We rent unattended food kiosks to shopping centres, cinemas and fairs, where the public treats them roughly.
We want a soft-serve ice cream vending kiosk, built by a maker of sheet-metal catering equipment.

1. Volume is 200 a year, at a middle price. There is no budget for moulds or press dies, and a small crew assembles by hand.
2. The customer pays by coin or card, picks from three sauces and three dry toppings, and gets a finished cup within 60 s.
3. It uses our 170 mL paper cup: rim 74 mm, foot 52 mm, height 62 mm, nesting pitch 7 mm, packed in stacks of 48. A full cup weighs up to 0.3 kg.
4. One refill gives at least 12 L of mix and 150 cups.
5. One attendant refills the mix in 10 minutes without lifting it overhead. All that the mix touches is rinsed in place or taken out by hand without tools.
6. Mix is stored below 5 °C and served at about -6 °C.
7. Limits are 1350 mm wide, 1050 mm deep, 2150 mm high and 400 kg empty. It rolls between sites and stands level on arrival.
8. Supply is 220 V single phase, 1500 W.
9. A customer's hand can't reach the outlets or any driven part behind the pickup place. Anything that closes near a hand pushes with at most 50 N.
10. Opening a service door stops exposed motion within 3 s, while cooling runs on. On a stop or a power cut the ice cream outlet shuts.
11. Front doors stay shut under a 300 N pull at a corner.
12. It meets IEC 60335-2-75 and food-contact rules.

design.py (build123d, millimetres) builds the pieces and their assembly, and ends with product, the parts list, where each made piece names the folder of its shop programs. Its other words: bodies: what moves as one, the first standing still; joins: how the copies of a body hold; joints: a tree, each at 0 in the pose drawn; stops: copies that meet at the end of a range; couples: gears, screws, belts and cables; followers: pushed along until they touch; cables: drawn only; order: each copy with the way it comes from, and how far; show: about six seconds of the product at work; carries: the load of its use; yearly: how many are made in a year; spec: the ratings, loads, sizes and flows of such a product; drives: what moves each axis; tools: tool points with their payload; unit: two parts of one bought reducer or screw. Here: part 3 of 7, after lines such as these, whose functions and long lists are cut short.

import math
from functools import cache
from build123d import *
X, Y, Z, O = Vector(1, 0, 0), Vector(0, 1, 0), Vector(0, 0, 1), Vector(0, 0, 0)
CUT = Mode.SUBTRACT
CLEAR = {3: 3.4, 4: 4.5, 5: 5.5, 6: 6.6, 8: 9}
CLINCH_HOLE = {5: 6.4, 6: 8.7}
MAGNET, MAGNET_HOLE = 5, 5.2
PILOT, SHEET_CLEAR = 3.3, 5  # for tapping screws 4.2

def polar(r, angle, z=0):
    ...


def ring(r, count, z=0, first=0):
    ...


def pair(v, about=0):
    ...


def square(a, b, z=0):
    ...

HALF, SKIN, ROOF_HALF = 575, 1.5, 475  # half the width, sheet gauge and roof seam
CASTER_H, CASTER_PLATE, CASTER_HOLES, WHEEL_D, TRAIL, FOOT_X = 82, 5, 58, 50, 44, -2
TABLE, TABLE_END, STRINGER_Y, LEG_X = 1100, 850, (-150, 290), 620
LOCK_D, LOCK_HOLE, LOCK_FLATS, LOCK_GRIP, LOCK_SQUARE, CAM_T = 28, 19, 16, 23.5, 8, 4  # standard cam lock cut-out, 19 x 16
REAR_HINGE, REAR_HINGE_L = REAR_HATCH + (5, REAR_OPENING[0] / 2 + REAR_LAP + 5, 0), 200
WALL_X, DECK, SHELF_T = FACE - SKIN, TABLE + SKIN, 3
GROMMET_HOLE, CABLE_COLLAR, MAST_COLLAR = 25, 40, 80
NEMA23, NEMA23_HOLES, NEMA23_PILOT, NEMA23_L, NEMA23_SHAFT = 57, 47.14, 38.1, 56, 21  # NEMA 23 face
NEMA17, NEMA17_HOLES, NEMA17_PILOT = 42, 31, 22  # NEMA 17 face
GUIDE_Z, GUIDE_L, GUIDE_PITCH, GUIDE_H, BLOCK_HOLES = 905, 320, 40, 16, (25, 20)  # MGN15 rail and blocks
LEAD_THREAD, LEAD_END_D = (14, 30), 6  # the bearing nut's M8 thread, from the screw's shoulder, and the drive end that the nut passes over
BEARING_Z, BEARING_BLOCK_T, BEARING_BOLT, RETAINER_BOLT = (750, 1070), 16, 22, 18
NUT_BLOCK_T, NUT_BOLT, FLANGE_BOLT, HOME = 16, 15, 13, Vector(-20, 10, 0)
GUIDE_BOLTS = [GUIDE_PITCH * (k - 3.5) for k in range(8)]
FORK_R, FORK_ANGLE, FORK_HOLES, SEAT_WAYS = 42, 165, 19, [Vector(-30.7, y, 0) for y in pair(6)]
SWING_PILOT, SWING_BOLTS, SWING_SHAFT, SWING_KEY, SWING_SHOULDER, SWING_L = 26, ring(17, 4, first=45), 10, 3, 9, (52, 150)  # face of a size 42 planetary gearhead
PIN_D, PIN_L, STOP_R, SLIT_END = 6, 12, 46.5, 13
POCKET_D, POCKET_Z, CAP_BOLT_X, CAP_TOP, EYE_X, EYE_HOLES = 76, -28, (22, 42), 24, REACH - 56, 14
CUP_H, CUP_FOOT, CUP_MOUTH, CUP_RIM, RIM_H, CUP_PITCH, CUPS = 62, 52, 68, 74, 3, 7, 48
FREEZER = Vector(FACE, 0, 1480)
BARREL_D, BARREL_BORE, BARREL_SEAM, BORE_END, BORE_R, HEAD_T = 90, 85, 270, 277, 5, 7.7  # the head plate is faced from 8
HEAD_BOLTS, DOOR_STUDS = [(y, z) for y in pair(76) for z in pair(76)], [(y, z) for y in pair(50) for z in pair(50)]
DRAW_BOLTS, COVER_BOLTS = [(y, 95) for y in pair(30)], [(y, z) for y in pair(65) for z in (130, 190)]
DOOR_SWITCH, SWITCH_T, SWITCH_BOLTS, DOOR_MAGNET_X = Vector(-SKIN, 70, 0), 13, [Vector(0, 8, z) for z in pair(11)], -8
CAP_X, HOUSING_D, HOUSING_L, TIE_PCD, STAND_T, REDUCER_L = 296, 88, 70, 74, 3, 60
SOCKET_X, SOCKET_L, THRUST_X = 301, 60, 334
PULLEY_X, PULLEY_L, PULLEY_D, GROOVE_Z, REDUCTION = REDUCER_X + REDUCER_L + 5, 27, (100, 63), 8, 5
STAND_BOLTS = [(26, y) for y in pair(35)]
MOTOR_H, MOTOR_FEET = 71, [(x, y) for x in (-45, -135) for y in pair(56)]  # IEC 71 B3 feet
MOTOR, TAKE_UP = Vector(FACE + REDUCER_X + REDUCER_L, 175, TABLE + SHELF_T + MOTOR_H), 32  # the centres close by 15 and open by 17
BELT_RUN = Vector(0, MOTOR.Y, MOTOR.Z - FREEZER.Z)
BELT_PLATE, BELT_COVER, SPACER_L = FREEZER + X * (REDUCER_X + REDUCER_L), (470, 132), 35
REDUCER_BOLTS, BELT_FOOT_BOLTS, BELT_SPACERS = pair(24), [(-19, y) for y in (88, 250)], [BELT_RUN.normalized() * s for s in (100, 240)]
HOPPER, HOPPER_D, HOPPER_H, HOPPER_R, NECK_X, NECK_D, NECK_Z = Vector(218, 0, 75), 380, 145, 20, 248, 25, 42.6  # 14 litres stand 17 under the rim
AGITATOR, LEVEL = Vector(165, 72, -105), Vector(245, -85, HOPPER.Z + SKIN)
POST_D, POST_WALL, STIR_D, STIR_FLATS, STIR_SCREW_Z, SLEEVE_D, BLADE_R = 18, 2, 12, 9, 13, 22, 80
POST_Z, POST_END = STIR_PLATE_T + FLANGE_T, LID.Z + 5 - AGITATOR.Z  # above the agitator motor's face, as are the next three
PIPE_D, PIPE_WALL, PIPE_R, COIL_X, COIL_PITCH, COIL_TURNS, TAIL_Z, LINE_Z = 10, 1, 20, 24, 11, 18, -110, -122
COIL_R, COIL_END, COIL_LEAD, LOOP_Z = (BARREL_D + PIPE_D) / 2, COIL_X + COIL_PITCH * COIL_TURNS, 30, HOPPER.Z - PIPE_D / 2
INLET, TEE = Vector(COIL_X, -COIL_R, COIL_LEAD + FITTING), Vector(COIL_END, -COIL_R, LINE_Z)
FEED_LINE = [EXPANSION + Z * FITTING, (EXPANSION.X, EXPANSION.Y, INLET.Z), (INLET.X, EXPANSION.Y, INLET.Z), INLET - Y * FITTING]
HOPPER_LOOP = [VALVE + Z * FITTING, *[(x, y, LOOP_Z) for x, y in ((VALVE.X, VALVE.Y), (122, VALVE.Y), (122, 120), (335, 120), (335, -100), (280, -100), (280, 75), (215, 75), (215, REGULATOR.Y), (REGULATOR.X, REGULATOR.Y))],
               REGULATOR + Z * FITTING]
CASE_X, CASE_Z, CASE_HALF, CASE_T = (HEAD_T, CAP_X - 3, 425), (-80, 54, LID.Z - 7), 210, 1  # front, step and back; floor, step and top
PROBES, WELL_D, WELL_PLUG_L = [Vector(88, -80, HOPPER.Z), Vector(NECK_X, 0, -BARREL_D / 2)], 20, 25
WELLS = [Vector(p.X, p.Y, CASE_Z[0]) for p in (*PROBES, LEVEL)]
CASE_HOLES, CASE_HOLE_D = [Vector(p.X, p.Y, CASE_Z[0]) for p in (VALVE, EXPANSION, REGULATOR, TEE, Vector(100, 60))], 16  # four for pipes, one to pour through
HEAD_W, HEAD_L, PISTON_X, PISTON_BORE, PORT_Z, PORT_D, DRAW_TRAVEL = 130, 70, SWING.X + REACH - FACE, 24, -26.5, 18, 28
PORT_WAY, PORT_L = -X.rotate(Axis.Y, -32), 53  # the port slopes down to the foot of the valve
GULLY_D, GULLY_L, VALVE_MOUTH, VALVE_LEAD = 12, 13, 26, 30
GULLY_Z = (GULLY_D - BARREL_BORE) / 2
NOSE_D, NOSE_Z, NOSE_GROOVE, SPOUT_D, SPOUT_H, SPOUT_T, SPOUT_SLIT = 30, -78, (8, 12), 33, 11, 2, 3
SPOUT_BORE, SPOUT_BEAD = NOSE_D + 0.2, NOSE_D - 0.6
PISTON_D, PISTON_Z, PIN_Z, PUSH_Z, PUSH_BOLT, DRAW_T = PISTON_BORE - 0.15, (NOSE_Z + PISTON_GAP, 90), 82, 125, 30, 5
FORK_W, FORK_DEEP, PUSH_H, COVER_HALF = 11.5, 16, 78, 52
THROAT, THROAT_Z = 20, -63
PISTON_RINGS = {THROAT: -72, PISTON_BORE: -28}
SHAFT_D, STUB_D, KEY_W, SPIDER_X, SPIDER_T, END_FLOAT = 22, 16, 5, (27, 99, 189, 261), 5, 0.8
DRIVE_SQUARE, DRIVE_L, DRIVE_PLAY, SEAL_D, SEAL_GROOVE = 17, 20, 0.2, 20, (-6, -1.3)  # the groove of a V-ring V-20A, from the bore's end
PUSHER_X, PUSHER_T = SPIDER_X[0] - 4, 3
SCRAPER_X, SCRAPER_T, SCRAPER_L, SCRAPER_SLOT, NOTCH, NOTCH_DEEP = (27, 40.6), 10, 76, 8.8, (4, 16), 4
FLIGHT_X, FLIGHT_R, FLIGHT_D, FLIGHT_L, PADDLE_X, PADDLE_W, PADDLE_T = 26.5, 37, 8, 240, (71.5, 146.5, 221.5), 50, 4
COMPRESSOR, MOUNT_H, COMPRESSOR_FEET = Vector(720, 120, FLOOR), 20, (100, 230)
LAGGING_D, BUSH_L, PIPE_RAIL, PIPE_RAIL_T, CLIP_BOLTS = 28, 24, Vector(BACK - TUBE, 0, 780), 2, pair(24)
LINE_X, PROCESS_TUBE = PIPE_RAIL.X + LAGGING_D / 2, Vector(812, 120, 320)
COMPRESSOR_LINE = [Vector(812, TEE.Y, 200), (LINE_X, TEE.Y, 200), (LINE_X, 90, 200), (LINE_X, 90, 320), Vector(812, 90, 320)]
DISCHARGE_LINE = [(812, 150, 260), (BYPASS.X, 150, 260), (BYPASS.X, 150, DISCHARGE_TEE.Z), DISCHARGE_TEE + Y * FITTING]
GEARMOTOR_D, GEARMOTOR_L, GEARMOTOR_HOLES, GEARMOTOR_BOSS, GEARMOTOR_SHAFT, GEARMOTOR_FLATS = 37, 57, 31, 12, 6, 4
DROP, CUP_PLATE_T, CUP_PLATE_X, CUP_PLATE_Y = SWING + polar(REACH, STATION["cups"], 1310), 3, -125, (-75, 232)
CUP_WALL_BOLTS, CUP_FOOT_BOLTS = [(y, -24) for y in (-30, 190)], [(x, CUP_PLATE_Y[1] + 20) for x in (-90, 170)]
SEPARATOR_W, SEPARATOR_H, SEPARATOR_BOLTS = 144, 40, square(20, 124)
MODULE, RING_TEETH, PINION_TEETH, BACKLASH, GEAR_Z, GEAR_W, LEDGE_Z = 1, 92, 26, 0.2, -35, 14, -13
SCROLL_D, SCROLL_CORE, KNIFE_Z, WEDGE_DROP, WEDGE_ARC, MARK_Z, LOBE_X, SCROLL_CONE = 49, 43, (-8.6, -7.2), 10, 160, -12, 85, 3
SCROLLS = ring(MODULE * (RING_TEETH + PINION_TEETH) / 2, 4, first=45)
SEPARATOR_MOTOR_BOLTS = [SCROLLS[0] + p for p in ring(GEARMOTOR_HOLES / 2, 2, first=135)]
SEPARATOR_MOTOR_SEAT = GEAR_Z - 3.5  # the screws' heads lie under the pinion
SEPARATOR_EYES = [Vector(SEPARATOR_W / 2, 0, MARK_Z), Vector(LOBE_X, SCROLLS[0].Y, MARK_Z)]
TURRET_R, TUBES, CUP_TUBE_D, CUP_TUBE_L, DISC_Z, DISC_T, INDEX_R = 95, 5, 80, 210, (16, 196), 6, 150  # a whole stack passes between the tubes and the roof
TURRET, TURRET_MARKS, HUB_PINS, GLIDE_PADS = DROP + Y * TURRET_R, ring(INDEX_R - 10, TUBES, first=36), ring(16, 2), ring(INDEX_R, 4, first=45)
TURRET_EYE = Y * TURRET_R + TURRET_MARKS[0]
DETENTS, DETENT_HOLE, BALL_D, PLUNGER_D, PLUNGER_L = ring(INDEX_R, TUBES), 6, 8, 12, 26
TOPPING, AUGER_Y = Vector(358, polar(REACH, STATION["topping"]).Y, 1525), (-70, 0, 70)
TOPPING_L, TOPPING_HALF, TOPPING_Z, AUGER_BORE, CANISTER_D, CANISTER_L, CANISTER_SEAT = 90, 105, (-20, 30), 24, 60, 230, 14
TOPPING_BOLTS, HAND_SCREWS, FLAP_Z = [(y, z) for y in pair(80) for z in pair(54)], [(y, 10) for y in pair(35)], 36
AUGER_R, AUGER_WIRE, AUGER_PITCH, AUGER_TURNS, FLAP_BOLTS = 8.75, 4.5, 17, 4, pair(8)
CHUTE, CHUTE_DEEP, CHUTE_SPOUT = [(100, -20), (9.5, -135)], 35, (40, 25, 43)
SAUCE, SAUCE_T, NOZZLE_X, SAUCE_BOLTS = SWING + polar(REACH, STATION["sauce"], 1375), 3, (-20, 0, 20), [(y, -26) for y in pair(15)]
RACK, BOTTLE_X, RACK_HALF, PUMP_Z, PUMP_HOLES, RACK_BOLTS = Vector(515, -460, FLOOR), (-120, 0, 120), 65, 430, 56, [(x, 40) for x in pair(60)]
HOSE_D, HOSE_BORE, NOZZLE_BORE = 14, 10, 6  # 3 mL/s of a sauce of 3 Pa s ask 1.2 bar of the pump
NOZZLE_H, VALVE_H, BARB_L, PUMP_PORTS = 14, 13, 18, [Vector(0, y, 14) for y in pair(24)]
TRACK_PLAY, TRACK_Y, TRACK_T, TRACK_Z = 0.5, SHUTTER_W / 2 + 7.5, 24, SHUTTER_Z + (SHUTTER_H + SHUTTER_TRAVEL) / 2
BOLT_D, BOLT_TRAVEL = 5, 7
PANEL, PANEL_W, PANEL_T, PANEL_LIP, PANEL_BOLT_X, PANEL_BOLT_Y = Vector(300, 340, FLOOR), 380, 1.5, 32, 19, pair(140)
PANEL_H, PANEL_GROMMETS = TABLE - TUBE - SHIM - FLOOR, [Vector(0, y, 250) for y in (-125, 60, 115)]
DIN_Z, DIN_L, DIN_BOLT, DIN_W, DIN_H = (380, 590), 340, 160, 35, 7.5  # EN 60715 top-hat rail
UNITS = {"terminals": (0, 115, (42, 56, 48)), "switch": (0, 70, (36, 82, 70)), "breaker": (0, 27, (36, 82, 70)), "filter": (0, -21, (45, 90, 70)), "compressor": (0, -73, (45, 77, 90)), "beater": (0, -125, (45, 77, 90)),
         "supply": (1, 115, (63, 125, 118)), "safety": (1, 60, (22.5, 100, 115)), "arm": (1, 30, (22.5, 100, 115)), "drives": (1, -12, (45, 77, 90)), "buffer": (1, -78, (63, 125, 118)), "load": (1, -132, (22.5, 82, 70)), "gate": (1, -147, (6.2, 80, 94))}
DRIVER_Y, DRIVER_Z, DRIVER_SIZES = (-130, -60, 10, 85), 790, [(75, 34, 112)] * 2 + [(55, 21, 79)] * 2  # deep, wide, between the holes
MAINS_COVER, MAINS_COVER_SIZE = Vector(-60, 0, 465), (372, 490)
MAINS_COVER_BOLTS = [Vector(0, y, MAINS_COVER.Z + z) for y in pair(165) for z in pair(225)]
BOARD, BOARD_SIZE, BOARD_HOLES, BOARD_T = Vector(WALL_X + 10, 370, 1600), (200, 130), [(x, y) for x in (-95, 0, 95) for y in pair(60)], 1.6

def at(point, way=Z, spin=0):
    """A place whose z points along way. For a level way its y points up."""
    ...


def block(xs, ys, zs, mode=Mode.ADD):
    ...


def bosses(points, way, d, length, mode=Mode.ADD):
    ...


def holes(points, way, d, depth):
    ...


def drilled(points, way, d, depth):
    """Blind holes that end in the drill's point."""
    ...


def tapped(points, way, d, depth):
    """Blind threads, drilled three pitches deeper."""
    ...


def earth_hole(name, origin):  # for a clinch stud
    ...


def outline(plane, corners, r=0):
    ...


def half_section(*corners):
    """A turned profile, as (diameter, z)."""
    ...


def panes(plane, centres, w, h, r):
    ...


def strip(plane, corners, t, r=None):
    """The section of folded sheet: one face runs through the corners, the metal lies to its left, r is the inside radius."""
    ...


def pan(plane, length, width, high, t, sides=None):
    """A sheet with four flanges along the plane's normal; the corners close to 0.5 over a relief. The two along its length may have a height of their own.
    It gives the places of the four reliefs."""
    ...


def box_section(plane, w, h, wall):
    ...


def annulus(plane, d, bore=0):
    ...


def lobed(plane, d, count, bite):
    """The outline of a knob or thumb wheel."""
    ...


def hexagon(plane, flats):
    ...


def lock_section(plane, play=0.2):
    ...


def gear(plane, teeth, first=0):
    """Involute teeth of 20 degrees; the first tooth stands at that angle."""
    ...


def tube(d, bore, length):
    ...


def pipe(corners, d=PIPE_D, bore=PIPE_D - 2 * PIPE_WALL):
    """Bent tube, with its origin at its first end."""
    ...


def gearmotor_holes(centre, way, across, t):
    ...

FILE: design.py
def make_freezer_foam():
    """Poured with the case upside down, after the last braze and the leak test; the holes are then taped over with foil. Three cored wells lead to the probes."""
    (front, step, back), (floor, ledge, top), t, d = CASE_X, CASE_Z, CASE_T, PIPE_D + 0.6
    with BuildPart() as bowl:
        bosses([HOPPER], Z, HOPPER_D, HOPPER_H)
        fillet(bowl.edges().sort_by(Axis.Z)[0], HOPPER_R)
    with BuildPart() as part:
        extrude(outline(Plane.XZ, [(front + t, floor + t), (step - t, floor + t), (step - t, ledge + t), (back - t, ledge + t), (back - t, top), (front + t, top)]), CASE_HALF - t, both=True)
        fillet(part.edges().filter_by(Axis.X).group_by(Axis.Z)[0], t)
        fillet(part.edges().filter_by(Axis.Y).group_by(Axis.X)[-1].sort_by(Axis.Z)[0], t)
        bosses(CASE_HOLES, Z, CASE_HOLE_D, t)
        add(bowl.part, mode=CUT)
        holes([O], X, BARREL_D, step)
        holes([X * (COIL_X - d / 2)], X, 2 * COIL_R + d + 0.6, COIL_END - COIL_X + d)  # it also runs between the coil's turns
        holes([X * NECK_X], Z, NECK_D, HOPPER.Z)
        holes([AGITATOR], Z, POST_D, POST_END)
        holes([TEE], Z, d, -LINE_Z)
        block(pair(6.5, INLET.X), (INLET.Y - 23, INLET.Y + 6.5), (0, INLET.Z + 6.5), CUT)
        for line in (FEED_LINE, HOPPER_LOOP):
            add(Pos(line[0]) * pipe(line, d, 0), mode=CUT)
        for well, end in zip(WELLS, (HOPPER.Z, 0, HOPPER.Z)):
            holes([well], Z, WELL_D, end - floor)
    return part.part


def make_bearing_housing():
    seat = THRUST_X - CAP_X
    with BuildPart() as part:
        revolve(half_section((51, 0), (HOUSING_D - 1, 0), (HOUSING_D, 0.5), (HOUSING_D, HOUSING_L - 0.5), (HOUSING_D - 1, HOUSING_L), (51, HOUSING_L), (50.1, HOUSING_L - 0.5), (50.1, HOUSING_L - 4),
                             (41, HOUSING_L - 4), (41, seat + 12), (46.98, seat + 12), (46.98, seat), (50, seat - 1.5), (50, 0.5)), Axis.Z)  # 6005 seat, N7
        holes(ring(TIE_PCD / 2, 4, first=45), Z, CLEAR[6], HOUSING_L)
        holes([(0, 0, 8)], -Y, 6, HOUSING_D)  # a leaking seal drains here
    return part.part


def make_drive_socket():
    collar = THRUST_X - SOCKET_X
    with BuildPart() as part:
        revolve(half_section((STUB_D + 1, 0), (29, 0), (30, 0.5), (30, collar), (25.01, collar), (25.01, collar + 12), (24.5, collar + 13), (24.5, SOCKET_L - 0.5), (23.5, SOCKET_L),
                             (STUB_D + 1, SOCKET_L), (STUB_D, SOCKET_L - 0.5), (STUB_D, 0.5)), Axis.Z)
        block((0, STUB_D / 2 + 2.3), pair(KEY_W / 2), (0, SOCKET_L), CUT)  # DIN 6885 keyway, for the reducer
        extrude(panes(Plane.XY, [O], DRIVE_SQUARE + DRIVE_PLAY, DRIVE_SQUARE + DRIVE_PLAY, 3.2), DRIVE_L + 2, mode=CUT)
    return part.part


def pulley(d):
    """One SPZ groove on the datum diameter d; bore 14 with a DIN 6885 keyway and a set screw."""
    rim, root, z = d + 4, d - 18, GROOVE_Z
    with BuildPart() as part:
        revolve(half_section((15, 0), (rim - 1, 0), (rim, 0.5), (rim, z - 4.9), (root, z - 1.4), (root, z + 1.4), (rim, z + 4.9), (rim, 2 * z - 0.5), (rim - 1, 2 * z),
                             (34, 2 * z), (34, PULLEY_L - 0.5), (33, PULLEY_L), (15, PULLEY_L), (14, PULLEY_L - 0.5), (14, 0.5)), Axis.Z)
        block((0, 9.3), pair(KEY_W / 2), (0, PULLEY_L), CUT)
        holes([(0, 0, PULLEY_L - 6)], Y, 5, 17)
    return part.part


def make_reducer_pulley():
    return pulley(PULLEY_D[0])


def make_motor_pulley():
    return pulley(PULLEY_D[1])


def make_freezer_stand():
    foot = TABLE + SHELF_T - FREEZER.Z
    with BuildPart() as part:
        extrude(strip(Plane.XZ, [(0, 50), (0, foot), (40, foot)], STAND_T), 70, both=True)
        holes([O], X, 50.4, STAND_T)
        holes([(0, p.X, p.Y) for p in ring(TIE_PCD / 2, 4, first=45)], X, CLEAR[6], STAND_T)
        holes([(0, -COIL_R, LINE_Z)], X, LAGGING_D + 4, STAND_T)
        holes([(x, y, foot) for x, y in STAND_BOLTS], Z, CLEAR[5], STAND_T)
    return part.part


def make_belt_plate():
    foot, near, far = TABLE + SHELF_T - FREEZER.Z, 74, 264
    with BuildPart() as part:
        extrude(outline(Plane.YZ, [(-90, 20), (28, 88), (far, -324), (far, foot + 10), (near, foot + 10), (near, -267)]), SKIN, dir=X)
        extrude(strip(Plane.XZ.offset(-near), [(-30, foot), (SKIN, foot), (SKIN, foot + 20)], SKIN), far - near, dir=Y)
        holes([O], X, 20, SKIN)
        with BuildSketch(Plane.YZ):
            with Locations((BELT_RUN.Y, BELT_RUN.Z)):
                SlotCenterToCenter(2 * TAKE_UP, 20)
        extrude(amount=SKIN, mode=CUT)
        holes([Y * y for y in REDUCER_BOLTS], X, CLEAR[4], SKIN)
        holes(BELT_SPACERS, X, CLINCH_HOLE[5], SKIN)
        holes([(x, y, foot) for x, y in BELT_FOOT_BOLTS], Z, CLEAR[5], SKIN)
    return part.part


def make_belt_cover():
    with BuildPart() as part:
        pan(Plane((BELT_RUN.length / 2, 0, SKIN), x_dir=X, z_dir=-Z), *BELT_COVER, SPACER_L + 1, SKIN)
        holes([X * p.length for p in BELT_SPACERS], Z, CLEAR[5], SKIN)
    return part.part


def make_beater_shaft():
    """Its coned square end finds the socket at each quarter turn. The seal sits in its groove, and comes out with it."""
    stub, end, shoulder, (heel, toe) = STUB_D - 0.06, SOCKET_X + DRIVE_L, PUSHER_X, (BORE_END + x for x in SEAL_GROOVE)
    with BuildPart() as part:
        revolve(half_section((0, -11), (10, -11), (11.8, -10), (11.8, END_FLOAT), (stub - 1, END_FLOAT), (stub, END_FLOAT + 0.5), (stub, shoulder), (SHAFT_D, shoulder),
                             (SHAFT_D, heel), (SEAL_D, heel), (SEAL_D, toe), (SHAFT_D, toe), (SHAFT_D, SOCKET_X), (SHAFT_D - 1.5, SOCKET_X), (SHAFT_D - 1.5, end - 4), (15, end), (0, end)), Axis.Z)
        extrude(box_section(Plane.XY.offset(SOCKET_X), DRIVE_SQUARE + 10, DRIVE_SQUARE + 10, 5), DRIVE_L, mode=CUT)
    return part.part


def make_beater_spider():
    with BuildPart() as part:
        with BuildSketch():
            Circle(FLIGHT_R - FLIGHT_D / 2)
            Rectangle(2 * FLIGHT_R, 16, mode=Mode.INTERSECT)
            Circle(SHAFT_D / 2 + 6)
            Circle(SHAFT_D / 2 + 0.1, mode=CUT)
        extrude(amount=SPIDER_T)
    return part.part


def spiral(r, d, pitch, turns):
    with BuildPart() as part:
        with BuildLine() as path:
            Helix(pitch, pitch * turns, r)
        sweep(annulus(Plane.XZ.shift_origin((r, 0, 0)), d), path.wire(), is_frenet=True)
    return part.part


def make_beater_flight():
    return spiral(FLIGHT_R, FLIGHT_D, FLIGHT_L, 1)


def make_beater_paddle():
    root, w = SHAFT_D / 2, PADDLE_W / 2
    with BuildPart() as part:
        notch = [(35, NOTCH[0]), *[(35 - NOTCH_DEEP, z) for z in NOTCH], (35, NOTCH[1])]  # off centre, so a scraper seats one way round only
        extrude(outline(Plane.XZ, [(root, -12), (24, -12), (24, -w), (35, -w), *notch, (35, w), (24, w), (24, 12), (root, 12)], 1), PADDLE_T / 2, both=True)
    return part.part


def make_scraper():
    """Floats on its paddle, shut in by the bore; the mix that runs down its raked face presses the edge on the wall."""
    (root, edge), t = SCRAPER_X, SCRAPER_T / 2
    tip = t + (edge - 0.6 - root) * math.tan(math.radians(30))
    with BuildPart() as part:
        extrude(outline(Plane.XY, [(root, -t), (edge, -t), (edge, tip), (edge - 0.6, tip), (root, t)]), SCRAPER_L / 2, both=True)
        with BuildSketch(Plane.YZ.offset(root)):
            SlotCenterToCenter(PADDLE_W - 1, PADDLE_T + 0.3, rotation=90)
        extrude(amount=SCRAPER_SLOT - NOTCH_DEEP, mode=CUT)
        with BuildSketch(Plane.YZ.offset(root)):  # a web is left for the paddle's notch
            for low, high in ((-PADDLE_W / 2, NOTCH[0]), (NOTCH[1], PADDLE_W / 2)):
                with Locations((0, (low + high) / 2)):
                    SlotCenterToCenter(high - low - 1, PADDLE_T + 0.3, rotation=90)
        extrude(amount=SCRAPER_SLOT, mode=CUT)
    return part.part


def make_end_pusher():
    """A bar on the beater's nose, whose two pitched wings press the ice cream to the port."""
    with BuildPart() as wing:
        extrude(strip(Plane.YZ.offset(14), [(0, 0), (-18, 0), Vector(-18, 0) + polar(18, 240)], PUSHER_T), 17, dir=X)
    with BuildPart() as part:
        block(pair(31), pair(12), (-PUSHER_T, 0))
        with PolarLocations(0, 2):
            add(wing.part)
        holes([O], -Z, STUB_D + 0.1, PUSHER_T)
    return part.part


def make_freezer_door():
    with BuildPart() as part:
        extrude(panes(Plane.YZ, [O], HEAD_W, HEAD_W, 12), -HEAD_L)
        for side in (-1, 1):  # the hand nuts sit on two steps beside the valve
            block((-HEAD_L, -30), (side * 28, side * HEAD_W / 2), pair(HEAD_W / 2), CUT)
        extrude(annulus(Plane.YZ, 100, 89.2), -3.2, mode=CUT)  # O-ring 92 x 4
        nose = Plane((PISTON_X, 0, NOSE_Z))
        extrude(annulus(nose, NOSE_D), -NOSE_Z)
        extrude(annulus(nose.offset(NOSE_GROOVE[0]), NOSE_D + 2, NOSE_D - 1), NOSE_GROOVE[1] - NOSE_GROOVE[0], mode=CUT)  # the spout snaps in here
        # The bore narrows under the port, so the nose's O-ring passes the port without touching it
        lead_in = (VALVE_MOUTH - PISTON_BORE) / 2 / math.tan(math.radians(VALVE_LEAD))  # for the upper O-ring
        valve = half_section((0, HEAD_W / 2), (VALVE_MOUTH, HEAD_W / 2), (PISTON_BORE, HEAD_W / 2 - lead_in), (PISTON_BORE, THROAT_Z), (THROAT, THROAT_Z - 3.5), (THROAT, -HEAD_W), (0, -HEAD_W))
        revolve(Pos(PISTON_X, 0) * valve, Axis((PISTON_X, 0, 0), Z), mode=CUT)
        tapped([(DOOR_MAGNET_X, HEAD_W / 2, 0)], -Y, 6, 10)
        holes([Z * PORT_Z - PORT_WAY * PORT_D], PORT_WAY, PORT_D, PORT_D + PORT_L)
        drilled([Z * GULLY_Z], -X, GULLY_D, GULLY_L)  # takes the port's sill down to the cylinder's floor, so the rinse runs out
        drilled([O], -X, 12, 13)  # the beater's nose runs here
        holes([(0, y, z) for y, z in DOOR_STUDS], -X, CLEAR[8], HEAD_L)
    return part.part


def make_piston():
    d, nose, (low, high) = PISTON_D, THROAT - 0.15, PISTON_Z
    with BuildPart() as part:
        revolve(half_section((0, low), (nose - 1.6, low), (nose, low + 1.5), (nose, THROAT_Z), (d, THROAT_Z + 3.5), (d, high - 0.5), (d - 1, high), (0, high)), Axis.Z)
        for bore, z in PISTON_RINGS.items():  # O-rings of 2.5, squeezed by a fifth
            extrude(annulus(Plane.XY.offset(z), bore, bore - 4), 1.65, both=True, mode=CUT)
        block(pair(d), pair(FORK_W / 2), (high - FORK_DEEP, high), CUT)  # with its pin out, the fork slides off the push rod along the door's studs
        holes([Z * PIN_Z], -Y, 5.1, d)
        holes([Z * PIN_Z], Y, 5, d)
    return part.part


STAR = [tuple(polar(8.3 if k % 2 else 5.7, 30 * k))[:2] for k in range(12)]


def make_spout():
    """A thin star cap right under the piston. Its six fingers snap over the door's nose, and it is pulled off by hand."""
    bore, bead, catch = SPOUT_BORE, SPOUT_BEAD, NOSE_GROOVE[0]
    with BuildPart() as part:
        revolve(half_section((11, -SPOUT_T), (SPOUT_D - 2, -SPOUT_T), (SPOUT_D, 1 - SPOUT_T), (SPOUT_D, SPOUT_H), (bore + 0.4, SPOUT_H), (bead, SPOUT_H - 1.5), (bead, catch + 0.6), (bore, catch - 0.2),
                             (bore, 0), (11, 0)), Axis.Z)
        extrude(outline(Plane.XY, STAR), SPOUT_T, dir=-Z, mode=CUT)
        with BuildSketch(Plane.XY.offset(1)):
            with PolarLocations(0, 3, angular_range=180):
                Rectangle(2 * SPOUT_D, SPOUT_SLIT)
        extrude(amount=SPOUT_H, mode=CUT)
    return part.part

def make_draw_bracket():
    back = -SKIN - PISTON_X
    with BuildPart() as part:
        extrude(strip(Plane.XZ, [(back, -42), (back, 0), (-24, 0)], DRAW_T), 40, both=True)
        holes([O], -Z, 14, DRAW_T)
        holes([(0, y, 0) for y in pair(PUSH_BOLT)], -Z, 5, DRAW_T)
        holes([(back, y, z - PUSH_Z) for y, z in DRAW_BOLTS], -X, CLEAR[5], DRAW_T)
    return part.part


def make_draw_cover():
    w, deep, top = COVER_HALF, 82, PUSH_H + 5
    with BuildPart() as part:
        extrude(strip(Plane.XY.offset(-15), [(0, -w - 23), (0, -w), (-deep, -w), (-deep, w), (0, w), (0, w + 23)], 1), top + 13, dir=Z)
        extrude(strip(Plane.XZ, [(-1, top), (-deep - 1, top), (-deep - 1, top - 10)], 1), w - 1, both=True)
        holes([(0, y, z - PUSH_Z) for y, z in COVER_BOLTS], -X, SHEET_CLEAR, 1)
    return part.part


# ======== Cup station

def make_cup_plate():
    back, foot, (near, far), t = WALL_X - DROP.X, DECK - DROP.Z, CUP_PLATE_Y, CUP_PLATE_T
    with BuildPart() as part:
        extrude(strip(Plane.YZ.offset(CUP_PLATE_X), [(far + 32, foot + t), (far, foot + t), (far, 0), (near, 0)], t), back - 10 - CUP_PLATE_X, dir=X)
        extrude(strip(Plane.XZ.offset(-near), [(back, -36), (back, 0), (back - 20, 0)], t), far - near - 12, dir=Y)
        holes([O], -Z, CUP_RIM + 1 + 2 * SCROLL_CONE, t)
        holes(SCROLLS, -Z, 8.4, t)
        holes(SEPARATOR_BOLTS, -Z, CLEAR[4], t)
        holes([TURRET_EYE], -Z, 8, t)
        holes([Y * TURRET_R + p for p in GLIDE_PADS], -Z, CLEAR[5], t)
        holes([Y * TURRET_R + DETENTS[0]], -Z, PLUNGER_D + 1, t)
        gearmotor_holes(Y * TURRET_R, -Z, X, t)
        holes([(back, y, z) for y, z in CUP_WALL_BOLTS], -X, CLEAR[5], t)
        holes([(x, y, foot) for x, y in CUP_FOOT_BOLTS], Z, CLEAR[5], t)
    return part.part


def make_separator_housing():
    top, bottom, w = -CUP_PLATE_T, -CUP_PLATE_T - SEPARATOR_H, SEPARATOR_W / 2
    with BuildPart() as part:
        extrude(outline(Plane.XY.offset(top), [(-w, -w), (w, -w), (w, 14), (LOBE_X, 26), (LOBE_X, w), (-w, w)], 12), SEPARATOR_H, dir=-Z)
        for d, z in ((MODULE * RING_TEETH + 4, GEAR_Z), (84, GEAR_Z - 4), (CUP_RIM + 4, bottom)):
            holes([O], -Z, d, -z)
        for d, z in ((SCROLL_D + 2, GEAR_Z + GEAR_W), (MODULE * PINION_TEETH + 4, GEAR_Z), (GEARMOTOR_BOSS + 0.1, bottom)):
            holes(SCROLLS, -Z, d, -z)
        holes(SEPARATOR_MOTOR_BOLTS, -Z, CLEAR[3], -bottom)
        holes(SEPARATOR_MOTOR_BOLTS, -Z, 6, -SEPARATOR_MOTOR_SEAT)
        tapped([p + Z * top for p in SEPARATOR_BOLTS], -Z, 4, 11)
        holes(SEPARATOR_EYES, -X, 8, 28)
    return part.part


def make_ring_gear():
    with BuildPart() as part:
        extrude(gear(Plane.XY, RING_TEETH), GEAR_W, dir=Z)
        extrude(annulus(Plane.XY, 83.7), -3.5)
        holes([Z * GEAR_W], -Z, CUP_RIM + 3, 2 * GEAR_W)
    return part.part


def make_scroll():
    """At rest the cups lie toward 225 degrees, with the lowest rim on the ledge. In one turn the knife slides in over that rim and takes the stack,
    the ledge ends, the wedge under the knife strips the cup off, and the knife's end lets the stack down on the ledge again. Its coned top leads a new stack in."""
    band = lambda d, low, high: half_section((30, low), (d, low), (d, high), (30, high))
    with BuildPart() as wedge:
        with BuildLine() as path:
            Helix(WEDGE_DROP * 360 / WEDGE_ARC, WEDGE_DROP, SCROLL_CORE / 2)
        sweep(band(SCROLL_D - 0.2, 0, WEDGE_DROP + 2), path.wire(), is_frenet=True)
        block(pair(SCROLL_D), pair(SCROLL_D), (WEDGE_DROP + 0.7, 3 * WEDGE_DROP), CUT)
    with BuildPart() as part:
        revolve(half_section((0, GEAR_Z - 5.5), (11, GEAR_Z - 5.5), (11.7, GEAR_Z - 5), (11.7, GEAR_Z + GEAR_W + 0.5), (SCROLL_CORE, GEAR_Z + GEAR_W + 0.5), (SCROLL_CORE, KNIFE_Z[1]),
                             (SCROLL_CORE - 2 * SCROLL_CONE, -3.4), (8, -3.4), (8, -1), (7, -0.5), (0, -0.5)), Axis.Z)
        extrude(gear(Plane.XY.offset(GEAR_Z), PINION_TEETH, 225), GEAR_W + 0.5, dir=Z)
        revolve(Rot(0, 0, 160) * band(SCROLL_D, LEDGE_Z - 2.5, LEDGE_Z), Axis.Z, 125)
        revolve(Rot(0, 0, -85) * band(SCROLL_D, *KNIFE_Z), Axis.Z, 265)
        with Locations(Pos(0, 0, KNIFE_Z[0] + 0.2 - WEDGE_DROP) * Rot(0, 0, -35)):
            add(wedge.part)
        with BuildSketch(Plane.XY.offset(GEAR_Z - 5.5)):  # for the gearmotor's shaft with its two flats
            Circle(GEARMOTOR_SHAFT / 2 + 0.1)
            Rectangle(8, GEARMOTOR_FLATS + 0.2, rotation=-45, mode=Mode.INTERSECT)
        extrude(amount=16, mode=CUT)
        holes([(SCROLL_D / 2, 0, MARK_Z)], -X, MAGNET_HOLE, MAGNET + 0.5)
    return part.part


def make_turret_hub():
    """The magazine drops over its pilot and two pins, rides on four pads, and lifts off by hand."""
    with BuildPart() as part:
        revolve(half_section((GEARMOTOR_SHAFT + 0.1, 0), (20, 0), (20, 3), (44, 3), (44, DISC_Z[0]), (16, DISC_Z[0]), (16, DISC_Z[0] + 4.5), (15, DISC_Z[0] + 5), (GEARMOTOR_SHAFT + 0.1, DISC_Z[0] + 5)), Axis.Z)
        holes(HUB_PINS, Z, PIN_D, DISC_Z[0])
        holes([(0, 0, 9)], Y, 4, 22)
    return part.part


def make_turret_disc():
    with BuildPart() as part:
        extrude(annulus(Plane.XY, 2 * INDEX_R + 20, 16.3), DISC_T)
        holes(ring(TURRET_R, TUBES, first=-90), Z, CUP_TUBE_D + 0.2, DISC_T)
        holes(HUB_PINS, Z, PIN_D + 0.3, DISC_T)
        holes(TURRET_MARKS, Z, MAGNET_HOLE, DISC_T)
        holes(DETENTS, Z, DETENT_HOLE, DISC_T)
    return part.part


def make_cup_tube():
    return tube(CUP_TUBE_D, CUP_TUBE_D - 4, CUP_TUBE_L)


# ======== Topping and sauce stations

def make_topping_bracket():
    back = WALL_X - TOPPING.X
    with BuildPart() as part:
        extrude(strip(Plane.XZ, [(back, -64), (back, -38), (2, -38), (2, 38), (back, 38), (back, 64)], 2), TOPPING_HALF, both=True)
        for y in AUGER_Y:
            gearmotor_holes(Y * y, X, Y, 2)
        holes([(0, y, z) for y, z in HAND_SCREWS], X, CLINCH_HOLE[5], 2)
        holes([(back, y, z) for y, z in TOPPING_BOLTS], -X, CLEAR[5], 2)
    return part.part


def make_topping_block():
    mouths = [(-TOPPING_L / 2, y) for y in AUGER_Y]
    with BuildPart() as part:
        block((-TOPPING_L, 0), pair(TOPPING_HALF), TOPPING_Z)
        fillet(part.edges().filter_by(Axis.Z), 5)
        holes([(x, y, TOPPING_Z[1]) for x, y in mouths], -Z, CANISTER_D + 0.3, CANISTER_SEAT)
        extrude(panes(Plane.XY, mouths, 48, AUGER_BORE - 2, 10), TOPPING_Z[1], mode=CUT)
        holes([Y * y for y in AUGER_Y], -X, AUGER_BORE, TOPPING_L)
        holes([Y * y for y in AUGER_Y], -X, 39, 2.5)  # room for the motors' screw heads
        holes([(0, y, z) for y, z in HAND_SCREWS], -X, 8, TOPPING_L)
    return part.part


def make_canister():
    return tube(CANISTER_D, CANISTER_D - 4, CANISTER_L)


def make_canister_lid():
    d = CANISTER_D
    with BuildPart() as part:
        revolve(half_section((0, -6), (d - 6.4, -6), (d - 4.4, -5), (d - 4.4, 0), (d + 3, 0), (d + 3, 3), (d + 1, 4), (0, 4)), Axis.Z)
    return part.part


def make_auger_hub():
    core = 2 * AUGER_R - AUGER_WIRE
    with BuildPart() as part:
        revolve(half_section((0, 0), (AUGER_BORE - 1.6, 0), (AUGER_BORE - 0.6, 0.5), (AUGER_BORE - 0.6, 13), (AUGER_BORE - 2.6, 14), (core, 14), (core, 29), (core - 2, 30), (0, 30)), Axis.Z)
        drilled([O], Z, GEARMOTOR_SHAFT + 0.1, 16)
        holes([(0, 0, 6)], Y, 4, AUGER_BORE)
    return part.part


def make_auger_spiral():
    return spiral(AUGER_R, AUGER_WIRE, AUGER_PITCH, AUGER_TURNS)


def make_chute():
    (wide, top), (narrow, bottom) = CHUTE
    with BuildPart() as part:
        extrude(outline(Plane.YZ, [(narrow, bottom), (wide, top), (wide - 6, top + 5), (wide - 6, FLAP_Z + 8), (6 - wide, FLAP_Z + 8), (6 - wide, top + 5), (-wide, top), (-narrow, bottom)]), SKIN, dir=-X)
        for side in (-1, 1):
            low, high = Vector(0, side * narrow, bottom), Vector(0, side * wide, top)
            along = (high - low).normalized()
            across = Plane(low, x_dir=along.cross(X) * side, z_dir=along * side)
            extrude(strip(across, [(-0.5, 0), (2 * SKIN, 0), (2 * SKIN, CHUTE_DEEP)], SKIN), (high - low).length, dir=along)
        holes([Y * y for y in AUGER_Y], -X, AUGER_BORE + 1, SKIN)
        holes([(0, y, z) for y, z in HAND_SCREWS], -X, CLEAR[5], SKIN)
        holes([(0, y + v, FLAP_Z) for y in AUGER_Y for v in FLAP_BOLTS], -X, CLEAR[3], SKIN)
    return part.part


def make_chute_front():
    (wide, top), (narrow, bottom) = CHUTE
    with BuildPart() as part:
        extrude(outline(Plane.YZ, [(narrow + 3, bottom - 2), (wide + 5, top), (-wide - 5, top), (-narrow - 3, bottom - 2)], 1), SKIN, dir=-X)
    return part.part


def make_chute_spout():
    """Takes the sideways speed out of the toppings."""
    with BuildPart() as part:
        extrude(box_section(Plane.XY, *CHUTE_SPOUT[:2], SKIN), -CHUTE_SPOUT[2])
    return part.part


def make_outlet_flap():
    with BuildPart() as part:
        extrude(panes(Plane.YZ, [(0, 13)], 32, 58, 6), -1.5)
        holes([(0, v, FLAP_Z) for v in FLAP_BOLTS], -X, 3.2, 1.5)
    return part.part


def make_sauce_bracket():
    back = WALL_X - SAUCE.X
    with BuildPart() as part:
        extrude(strip(Plane.XZ, [(back, -38), (back, 0), (NOZZLE_X[0] - 12, 0)], SAUCE_T), 26, both=True)
        holes([X * x for x in NOZZLE_X], -Z, 8.2, SAUCE_T)
        holes([(back, y, z) for y, z in SAUCE_BOLTS], -X, CLEAR[5], SAUCE_T)
    return part.part


def make_sauce_nozzle():
    with BuildPart() as part:
        revolve(half_section((NOZZLE_BORE, -20), (8, -20), (8, 0), (14, 0), (14, NOZZLE_H), (NOZZLE_BORE, NOZZLE_H)), Axis.Z)
        drilled([Z * NOZZLE_H], -Z, 9, 11)
        holes([Z * NOZZLE_H], -Z, 10, 8)  # M10x1, for the check valve
    return part.part


def make_sauce_rack():
    with BuildPart() as part:
        extrude(strip(Plane.YZ, [(-RACK_HALF, 60), (-RACK_HALF, 0), (RACK_HALF, 0), (RACK_HALF, PUMP_Z + 45)], 2), 185, both=True)
        holes(RACK_BOLTS, Z, CLEAR[5], 2)
        holes([(x, RACK_HALF, PUMP_Z) for x in BOTTLE_X], -Y, 38, 2)
        holes([(v, RACK_HALF, PUMP_Z) for x in BOTTLE_X for v in pair(PUMP_HOLES / 2, x)], -Y, PILOT, 2)
    return part.part


# ======== Electrics

PANEL_PILOTS = {"rails": [Vector(0, y, z) for z in DIN_Z for y in pair(DIN_BOLT)], "drivers": [Vector(0, y, z) for y, size in zip(DRIVER_Y, DRIVER_SIZES) for z in pair(size[2] / 2, DRIVER_Z)]}


def make_power_panel():
    with BuildPart() as part:
        pan(Plane((0, 0, PANEL_H / 2), x_dir=Y, z_dir=X), PANEL_W, PANEL_H, PANEL_LIP, PANEL_T)
        holes([p for pilots in PANEL_PILOTS.values() for p in pilots], X, PILOT, PANEL_T)
        holes([(PANEL_BOLT_X, y, 0) for y in PANEL_BOLT_Y], Z, CLEAR[5], PANEL_T)
        holes([(PANEL_BOLT_X, STRINGER_Y[1] - PANEL.Y, PANEL_H)], -Z, SHEET_CLEAR, PANEL_T)
        holes(PANEL_GROMMETS, X, GROMMET_HOLE, PANEL_T)
        holes(MAINS_COVER_BOLTS, X, CLINCH_HOLE[5], PANEL_T)
        earth_hole("panel", PANEL)
        earth_hole("bond", PANEL)
    return part.part


def make_mains_cover():
    """Shuts in all 220 V terminals and sheds drips; only the units' fronts stand through it."""
    with BuildPart() as part:
        pan(Plane((-1, 0, 0), x_dir=Y, z_dir=X), *MAINS_COVER_SIZE, -MAINS_COVER.X, 1)
        for rail, y, (wide, high, deep) in UNITS.values():
            if deep > -MAINS_COVER.X:
                extrude(panes(Plane.YZ, [(y, DIN_Z[rail] - MAINS_COVER.Z)], wide + 2, (high if deep - 15 > -MAINS_COVER.X else 45) + 2, 1), -1, mode=CUT)
        holes([p - Z * MAINS_COVER.Z for p in MAINS_COVER_BOLTS], -X, CLEAR[5], 1)
    return part.part


def make_main_board():
    with BuildPart() as part:
        extrude(panes(Plane.XY, [O], *BOARD_SIZE, 2), BOARD_T)
        holes(BOARD_HOLES, Z, 3.2, BOARD_T)
    return part.part


# ======== Bought units, by their outsides

def make_caster_plate():
    with BuildPart() as part:
        extrude(panes(Plane.XY.offset(CASTER_H), [O], 73, 73, 7), -CASTER_PLATE)
        bosses([Z * 72], Z, 60, 5)
        bosses([Z * 62], Z, 20, 10)
        holes(square(CASTER_HOLES, CASTER_HOLES, CASTER_H), -Z, CLEAR[6], CASTER_PLATE)
    return part.part


def make_caster_body():
    axle = WHEEL_D / 2
    with BuildPart() as part:
        revolve(Pos(FOOT_X, 0) * half_section((0, 17), (54, 17), (66, 23), (66, 62), (54, 72), (0, 72)), Axis((FOOT_X, 0, 0), Z))
        extrude(outline(Plane.XZ, [(0, 23), (TRAIL + 9, 11), (TRAIL + 11, 38), (TRAIL - 12, 57), (20, 71.5), (0, 71.5)], 7), 20, both=True)
        holes([(TRAIL, -13, axle)], Y, WHEEL_D + 5, 26)
        for across in (Plane.XZ.shift_origin((FOOT_X, 0, 0)), Plane.YZ.offset(FOOT_X - 40)):  # windows for the thumb
            extrude(panes(across, [(0, 47)], 38, 22, 3), 40, both=True, mode=CUT)
        holes([(FOOT_X, 0, 36)], Z, 50, 22)
        holes([(FOOT_X, 0, 0)], Z, 12, 60)
        holes([Z * 62], Z, 20.1, 10)
        bosses([(TRAIL, -21.5, axle)], Y, 8, 43)
        for side in (-1, 1):  # the axle's heads, and a rivet over each side window
            bosses([(TRAIL, side * 20, axle)], Y * side, 12, 1.5)
            bosses([(FOOT_X, side * 28, 64)], Y * side, 6, 5.5)
    return part.part


def make_caster_wheel():
    with BuildPart() as part:
        extrude(annulus(Plane.XZ, WHEEL_D, 8.1), 12.7, both=True)
        fillet(part.edges().filter_by(GeomType.CIRCLE).group_by(SortBy.RADIUS)[-1], 3)
    return part.part


def make_caster_thumb_wheel():
    with BuildPart() as part:
        extrude(lobed(Plane.XY.offset(36), 49, 10, 9), 20)
        holes([O], Z, 12, 60)
    return part.part


def make_caster_foot():
    with BuildPart() as part:
        revolve(half_section((0, 7), (44, 7), (48, 10), (48, 17), (12, 17), (12, 59), (0, 59)), Axis.Z)
    return part.part


def make_lock_body():
    with BuildPart() as part:
        revolve(half_section((0, 0), (LOCK_D, 0), (LOCK_D, 1.5), (LOCK_D - 7, 4), (0, 4)), Axis.Z)
        extrude(lock_section(Plane.XY, 0), -LOCK_GRIP)
        holes([Z * 4], -Z, 12.1, 30)
    return part.part


def make_lock_plug():
    with BuildPart() as part:
        bosses([Z * 3.5], -Z, 12, LOCK_GRIP + 3.6)
        block(pair(LOCK_SQUARE / 2), pair(LOCK_SQUARE / 2), (-LOCK_GRIP - 0.1 - CAM_T, 0))
        extrude(annulus(Plane.XY.offset(3.5), 10, 7), -8, mode=CUT)  # tubular keyway
        block(pair(1), (2, 4.5), (-3, 4), CUT)
        holes([Z * (-LOCK_GRIP - 0.1 - CAM_T)], Z, 4, 9)
    return part.part


# ======== Bought units inside the cabinet

def make_lock_nut():
    with BuildPart() as part:
        extrude(hexagon(Plane.XY, 22), -4)
        holes([O], -Z, LOCK_HOLE, 4)
    return part.part


def make_fixed_leaf():
    half = REAR_HINGE_L / 2
    with BuildPart() as part:
        block((-5, -3), (3, 30), pair(half))
        bosses([Z * -half], Z, 4, REAR_HINGE_L)
        for z in (-half, half / 2):
            bosses([Z * z], Z, 8, half / 2)
            block((-5, -3), (0, 3), (z, z + half / 2))
    return part.part


def make_moving_leaf():
    half = REAR_HINGE_L / 4 - 0.2
    with BuildPart() as part:
        block((-2, 0), (-30, -4.5), pair(REAR_HINGE_L / 2))
        block((-2, 0), (-4.5, -2.5), pair(half))
        extrude(annulus(Plane.XY, 8, 4.1), half, both=True)
    return part.part


def make_door_switch():
    with BuildPart() as part:
        extrude(panes(Plane.YZ, [(13, 0)], 26, 36, 2), -SWITCH_T)
        holes(SWITCH_BOLTS, -X, CLEAR[4], SWITCH_T)
    return part.part


def make_door_magnet():
    with BuildPart() as part:
        bosses([O], -Z, 6, 8)
        extrude(hexagon(Plane.XY, 10), 3)
    return part.part


def make_grommet(t):
    with BuildPart() as part:
        revolve(half_section((19, -2), (GROMMET_HOLE + 1.2, -2), (GROMMET_HOLE + 1.2, 0), (GROMMET_HOLE, 0), (GROMMET_HOLE, t), (31, t), (31, t + 2), (19, t + 2)), Axis.Z)
    return part.part


def stepper(width, length, pilot, pitch, screw, depth, shaft):
    with BuildPart() as part:
        block(pair(width / 2), pair(width / 2), (-length, 0))
        chamfer(part.edges().filter_by(Axis.Z), 3)
        bosses([O], Z, pilot, 1.6)
        holes([Z * 2], -Z, shaft + 0.1, length - 4)
        holes(square(pitch, pitch), -Z, screw, depth)
    return part.part


def make_stepper():
    return stepper(NEMA23, NEMA23_L, NEMA23_PILOT, NEMA23_HOLES, 4, 10, 8)


def make_stepper_rotor():
    with BuildPart() as part:
        bosses([Z * NEMA23_SHAFT], -Z, 8, NEMA23_SHAFT + NEMA23_L - 6.1)
        block((3.5, 5), pair(4), (5, NEMA23_SHAFT), CUT)
    return part.part


def make_swing_drive():
    """Gearhead, motor, brake and encoder, one behind the other."""
    gearhead, whole = SWING_L
    with BuildPart() as part:
        block(pair(NEMA17 / 2), pair(NEMA17 / 2), (-whole, -gearhead))
        chamfer(part.edges().filter_by(Axis.Z), 3)
        bosses([O], -Z, NEMA17 - 0.5, gearhead)
        bosses([O], Z, SWING_PILOT, 2)
        holes([Z * 2], -Z, 15.1, 22)
        holes([Z * -19.9], -Z, 28.1, 12.2)
        holes(SWING_BOLTS, -Z, 4, 8)
    return part.part


def make_swing_shaft():
    with BuildPart() as part:
        revolve(half_section((0, -32), (28, -32), (28, -20), (15, -20), (15, SWING_SHOULDER), (SWING_SHAFT, SWING_SHOULDER), (SWING_SHAFT, 22.5), (SWING_SHAFT - 1, 23), (0, 23)), Axis.Z)
        block(pair(SWING_KEY / 2 - 0.02), (0, SWING_SHAFT / 2 + 1.2), (9.5, 21.5))
    return part.part


def make_shutter_motor():
    return stepper(NEMA17, 40, NEMA17_PILOT, NEMA17_HOLES, 3, 4.5, 8)


def spindle(length):
    with BuildPart() as part:
        bosses([Z * -33.9], Z, 8, 33.9 + length)
    return part.part


def make_shutter_nut():
    with BuildPart() as part:
        revolve(half_section((8.1, -11.5), (10.2, -11.5), (10.2, 0), (22, 0), (22, 3.5), (8.1, 3.5)), Axis.Z)
        holes([Y * y for y in pair(8)], Z, 3, 3.5)
    return part.part


def make_bolt_case():
    with BuildPart() as part:
        revolve(half_section((BOLT_D + 0.1, -16), (8, -16), (8, 0), (19, 0), (19, 36), (0, 36), (0, 24 + BOLT_TRAVEL), (9.1, 24 + BOLT_TRAVEL), (9.1, 4), (BOLT_D + 0.1, 4)), Axis.Z)
    return part.part


def make_bolt():
    with BuildPart() as part:
        revolve(half_section((0, 1 - TRACK_T), (BOLT_D - 1, 1 - TRACK_T), (BOLT_D, 1.5 - TRACK_T), (BOLT_D, 4), (9, 4), (9, 24), (0, 24)), Axis.Z)
    return part.part


def make_plunger_body():
    with BuildPart() as part:
        revolve(half_section((0, -PLUNGER_L), (PLUNGER_D, -PLUNGER_L), (PLUNGER_D, 0), (BALL_D - 0.6, 0), (BALL_D + 0.1, -1), (BALL_D + 0.1, -BALL_D), (0, -BALL_D)), Axis.Z)
    return part.part


def make_gearmotor():
    with BuildPart() as part:
        revolve(half_section((0, -GEARMOTOR_L), (33, -GEARMOTOR_L), (33, -24), (GEARMOTOR_D, -24), (GEARMOTOR_D, 0), (GEARMOTOR_BOSS, 0), (GEARMOTOR_BOSS, 2),
                             (GEARMOTOR_SHAFT + 0.1, 2), (GEARMOTOR_SHAFT + 0.1, -20), (0, -20)), Axis.Z)
        holes([X * x for x in pair(GEARMOTOR_HOLES / 2)], -Z, 3, 6.5)
    return part.part


def make_gearmotor_shaft():
    with BuildPart() as part:
        bosses([Z * -19.9], Z, GEARMOTOR_SHAFT, 36.9)
        for side in (-1, 1):
            block(pair(4), (side * GEARMOTOR_FLATS / 2, side * 4), (2.2, 17), CUT)
    return part.part


def make_guide_rail():
    with BuildPart() as part:
        block((0, 10), pair(7.5), pair(GUIDE_L / 2))
        for y in pair(7.5):
            block((6, 8), pair(1.2, y), pair(GUIDE_L / 2), CUT)
        with Locations(*[at((10, 0, z), X) for z in GUIDE_BOLTS]):
            CounterBoreHole(1.75, 3, 4.5)
    return part.part


def make_guide_block():
    with BuildPart() as part:
        block((4, GUIDE_H), pair(16), pair(21))
        block((4, 10.1), pair(7.55), pair(21), CUT)
        for y in pair(7.5):
            block((6.05, 7.95), pair(1.15, y), pair(21))
        holes([(GUIDE_H, p.X, p.Y) for p in square(*BLOCK_HOLES)], -X, 3, 4.5)
    return part.part


def make_lift_screw():
    top = BEARING_Z[1] - BEARING_Z[0] - 0.5
    with BuildPart() as part:
        revolve(half_section((0, -44), (LEAD_END_D, -44), (LEAD_END_D, -LEAD_THREAD[1]), (8, -LEAD_THREAD[1]), (8, 0), (12, 0), (12, top), (8, top), (8, top + 8), (0, top + 8)), Axis.Z)
    return part.part


def make_lift_nut():
    with BuildPart() as part:
        revolve(half_section((12.1, -5), (34, -5), (34, 0), (18, 0), (18, 19), (12.1, 19)), Axis.Z)
        block((-18, -13), pair(17), (-5, 0), CUT)
        holes([polar(FLANGE_BOLT, a) for a in pair(45)], -Z, CLEAR[4], 5)
    return part.part


def make_coupling():
    with BuildPart() as part:
        extrude(annulus(Plane.XY, 25, LEAD_END_D), 25)
        holes([O], Z, 8, 12.5)  # the motor's half
        for zs in ((0, 9), (16, 25)):
            block((-13, 0), pair(0.5), zs, CUT)
    return part.part


def make_fork_sensor():
    with BuildPart() as part:
        block(pair(3.5), pair(13), (0, 2))
        block(pair(6.5), pair(3.5), (0, 14))
        block(pair(2.5), pair(4), (5, 14), CUT)
        holes([Y * y for y in pair(FORK_HOLES / 2)], Z, 3.2, 2)
    return part.part


def make_cup_sensor():
    with BuildPart() as part:
        block(pair(15), pair(6), (-11, 0))
        holes([X * x for x in pair(EYE_HOLES / 2)], -Z, 3.2, 11)
    return part.part


def cups(count):
    """Paper cups nested in each other, from the lowest one's foot."""
    wall, top = [(CUP_FOOT, 0)], CUP_H + CUP_PITCH * (count - 1)
    for z in (CUP_H + CUP_PITCH * k for k in range(count)):
        wall += [(CUP_MOUTH, z - RIM_H), (CUP_RIM, z - RIM_H), (CUP_RIM, z), (CUP_MOUTH, z)]
    with BuildPart() as part:
        revolve(half_section((0, 0), *wall[:-1], (CUP_MOUTH - 1, top), (CUP_MOUTH - 1, CUP_H - RIM_H), (CUP_FOOT - 1, 0.6), (0, 0.6)), Axis.Z)
    return part.part


def make_reducer():
    with BuildPart() as part:
        extrude(panes(Plane.XY, [O], 70, 70, 8), 8)
        bosses([O], Z, 60, REDUCER_L)
        bosses([O], -Z, 50, 6)
        holes([Z * -6], Z, STUB_D + 0.1, 16)
        holes([Z * 9.9], Z, 40.2, 35.3)
        holes([O], Z, 14.1, REDUCER_L)
        holes(ring(TIE_PCD / 2, 4, first=45), Z, CLEAR[6], 8)
        holes([(x, 0, REDUCER_L) for x in REDUCER_BOLTS], -Z, 4, 9)
    return part.part


def keyed_shaft(d, zs, key_zs, core_d, core):
    with BuildPart() as part:
        bosses([Z * zs[0]], Z, d - 0.02, zs[1] - zs[0])
        bosses([Z * core[0]], Z, core_d, core[1] - core[0])
        block((0, d / 2 + 2), pair(KEY_W / 2 - 0.02), key_zs)
    return part.part


def make_beater_motor():
    with BuildPart() as part:
        revolve(half_section((0, -215), (120, -215), (138, -203), (138, -160), (112, -160), (112, -22), (126, -22), (126, -12), (60, -1), (14.1, -1), (14.1, -44.9), (64.6, -44.9), (64.6, -130.1), (14.1, -130.1), (14.1, -150), (0, -150)), Axis.Z)
        with BuildSketch(Plane.XY.offset(-160)):  # cooling fins
            with PolarLocations(60, 15, -36, 270):
                Rectangle(14, 3)
        extrude(amount=138)
        block(pair(68), (-MOTOR_H, 10 - MOTOR_H), (-148, -32))
        block(pair(30), (5 - MOTOR_H, -40), (-148, -32))
        block(pair(40), (40, 105), (-115, -35))
        holes([(y, -MOTOR_H, x) for x, y in MOTOR_FEET], Y, 7, 10)
    return part.part


def make_belt():
    big, small = (d / 2 for d in PULLEY_D)
    a, far = math.degrees(math.acos((big - small) / BELT_RUN.length)), X * BELT_RUN.length
    vee = lambda r: outline(Plane.XZ, [(r + 2, -4.9), (r + 2, 4.9), (r - 6, 2.35), (r - 6, -2.35)])
    with BuildPart() as part:
        revolve(Rot(0, 0, a) * vee(big), Axis.Z, 360 - 2 * a)
        for angle in pair(a):
            run = far + polar(small, angle) - polar(big, angle)
            extrude(Rot(0, 0, angle) * vee(big), run.length, dir=run.normalized())
        revolve(Pos(far) * Rot(0, 0, -a) * vee(small), Axis(far, Z), 2 * a)
    return part.part


def make_shaft_seal():
    """It turns with the beater; the mix presses its lip on the rear cap."""
    heel, toe = SEAL_GROOVE
    with BuildPart() as part:
        revolve(half_section((SEAL_D, heel), (25, heel), (28, -3.4), (28, -2.8), (24, -2.2), (30, -0.3), (29, 0.3), (22.4, toe), (SEAL_D, toe)), Axis.Z)
    return part.part


def make_hand_nut():
    with BuildPart() as part:
        bosses([O], Z, 17, 14)
        extrude(lobed(Plane.XY.offset(14), 38, 4, 18), 12)
        holes([O], Z, 8, 24)
    return part.part


def make_hand_screw():
    with BuildPart() as part:
        bosses([O], -Z, 5, 100)
        bosses([O], Z, 12, 8)
        extrude(lobed(Plane.XY.offset(8), 28, 5, 10), 9)
    return part.part


def make_thumb_screw():
    with BuildPart() as part:
        revolve(half_section((0, -10), (5, -10), (5, 0), (10, 0), (10, 7.5), (20, 7.5), (20, 11.5), (0, 11.5)), Axis.Z)
    return part.part


def make_push_rod_case():
    with BuildPart() as part:
        extrude(panes(Plane.XY, [O], 40, 2 * PUSH_BOLT + 16, 6), 6)
        bosses([O], Z, 34, PUSH_H)
        bosses([(31, 0, 4)], Z, 30, PUSH_H - 4)  # the motor lies beside the screw
        block((0, 31), pair(15), (PUSH_H - 14, PUSH_H))
        holes([O], Z, 10.1, 30)
        block(pair(10.05), pair(10.05), (15, 30 + DRAW_TRAVEL), CUT)
        holes([Y * y for y in pair(PUSH_BOLT)], Z, CLEAR[5], 6)
    return part.part


def make_push_rod():
    with BuildPart() as part:
        bosses([Z * 30], -Z, 10, 30 + PUSH_Z - PISTON_Z[1] + FORK_DEEP - 0.1)
        block(pair(10), pair(10), (16, 30))  # its nut
        holes([(0, -6, PIN_Z - PUSH_Z)], Y, 5.1, 12)
    return part.part


def make_release_pin():
    with BuildPart() as part:
        revolve(half_section((0, 14), (12, 14), (12, 0), (5, 0), (5, -24.5), (4, -25), (0, -25)), Axis.Z)
    return part.part


def make_compressor():
    with BuildPart() as part:
        with BuildSketch(Plane.XY.offset(1)):
            SlotOverall(200, 165, rotation=90)
        extrude(amount=225)
        fillet(part.edges().group_by(Axis.Z)[-1], 50)
        extrude(panes(Plane.XY, [O], *[v + 30 for v in COMPRESSOR_FEET], 15), 3)
        holes(square(*COMPRESSOR_FEET), Z, CLEAR[6], 3)
        block((-120, -70), pair(35), (60, 140))  # starter box
        for end in (COMPRESSOR_LINE[-1], DISCHARGE_LINE[0]):
            bosses([Vector(end) - COMPRESSOR + (10, 0, -MOUNT_H)], -X, PIPE_D + 3, 35)
            holes([Vector(end) - COMPRESSOR - Z * MOUNT_H], X, PIPE_D + 0.15, 10)
        bosses([PROCESS_TUBE - COMPRESSOR + (10, 0, -MOUNT_H)], -X, 8, 35)
        holes([PROCESS_TUBE - COMPRESSOR - Z * MOUNT_H], X, 6.15, 10)
    return part.part


def make_access_valve():
    with BuildPart() as part:
        bosses([O], Z, 6, 24)
        extrude(hexagon(Plane.XY.offset(24), 12), 6)
        bosses([Z * 30], Z, 11, 6)
        extrude(hexagon(Plane.XY.offset(36), 14), 10)
    return part.part
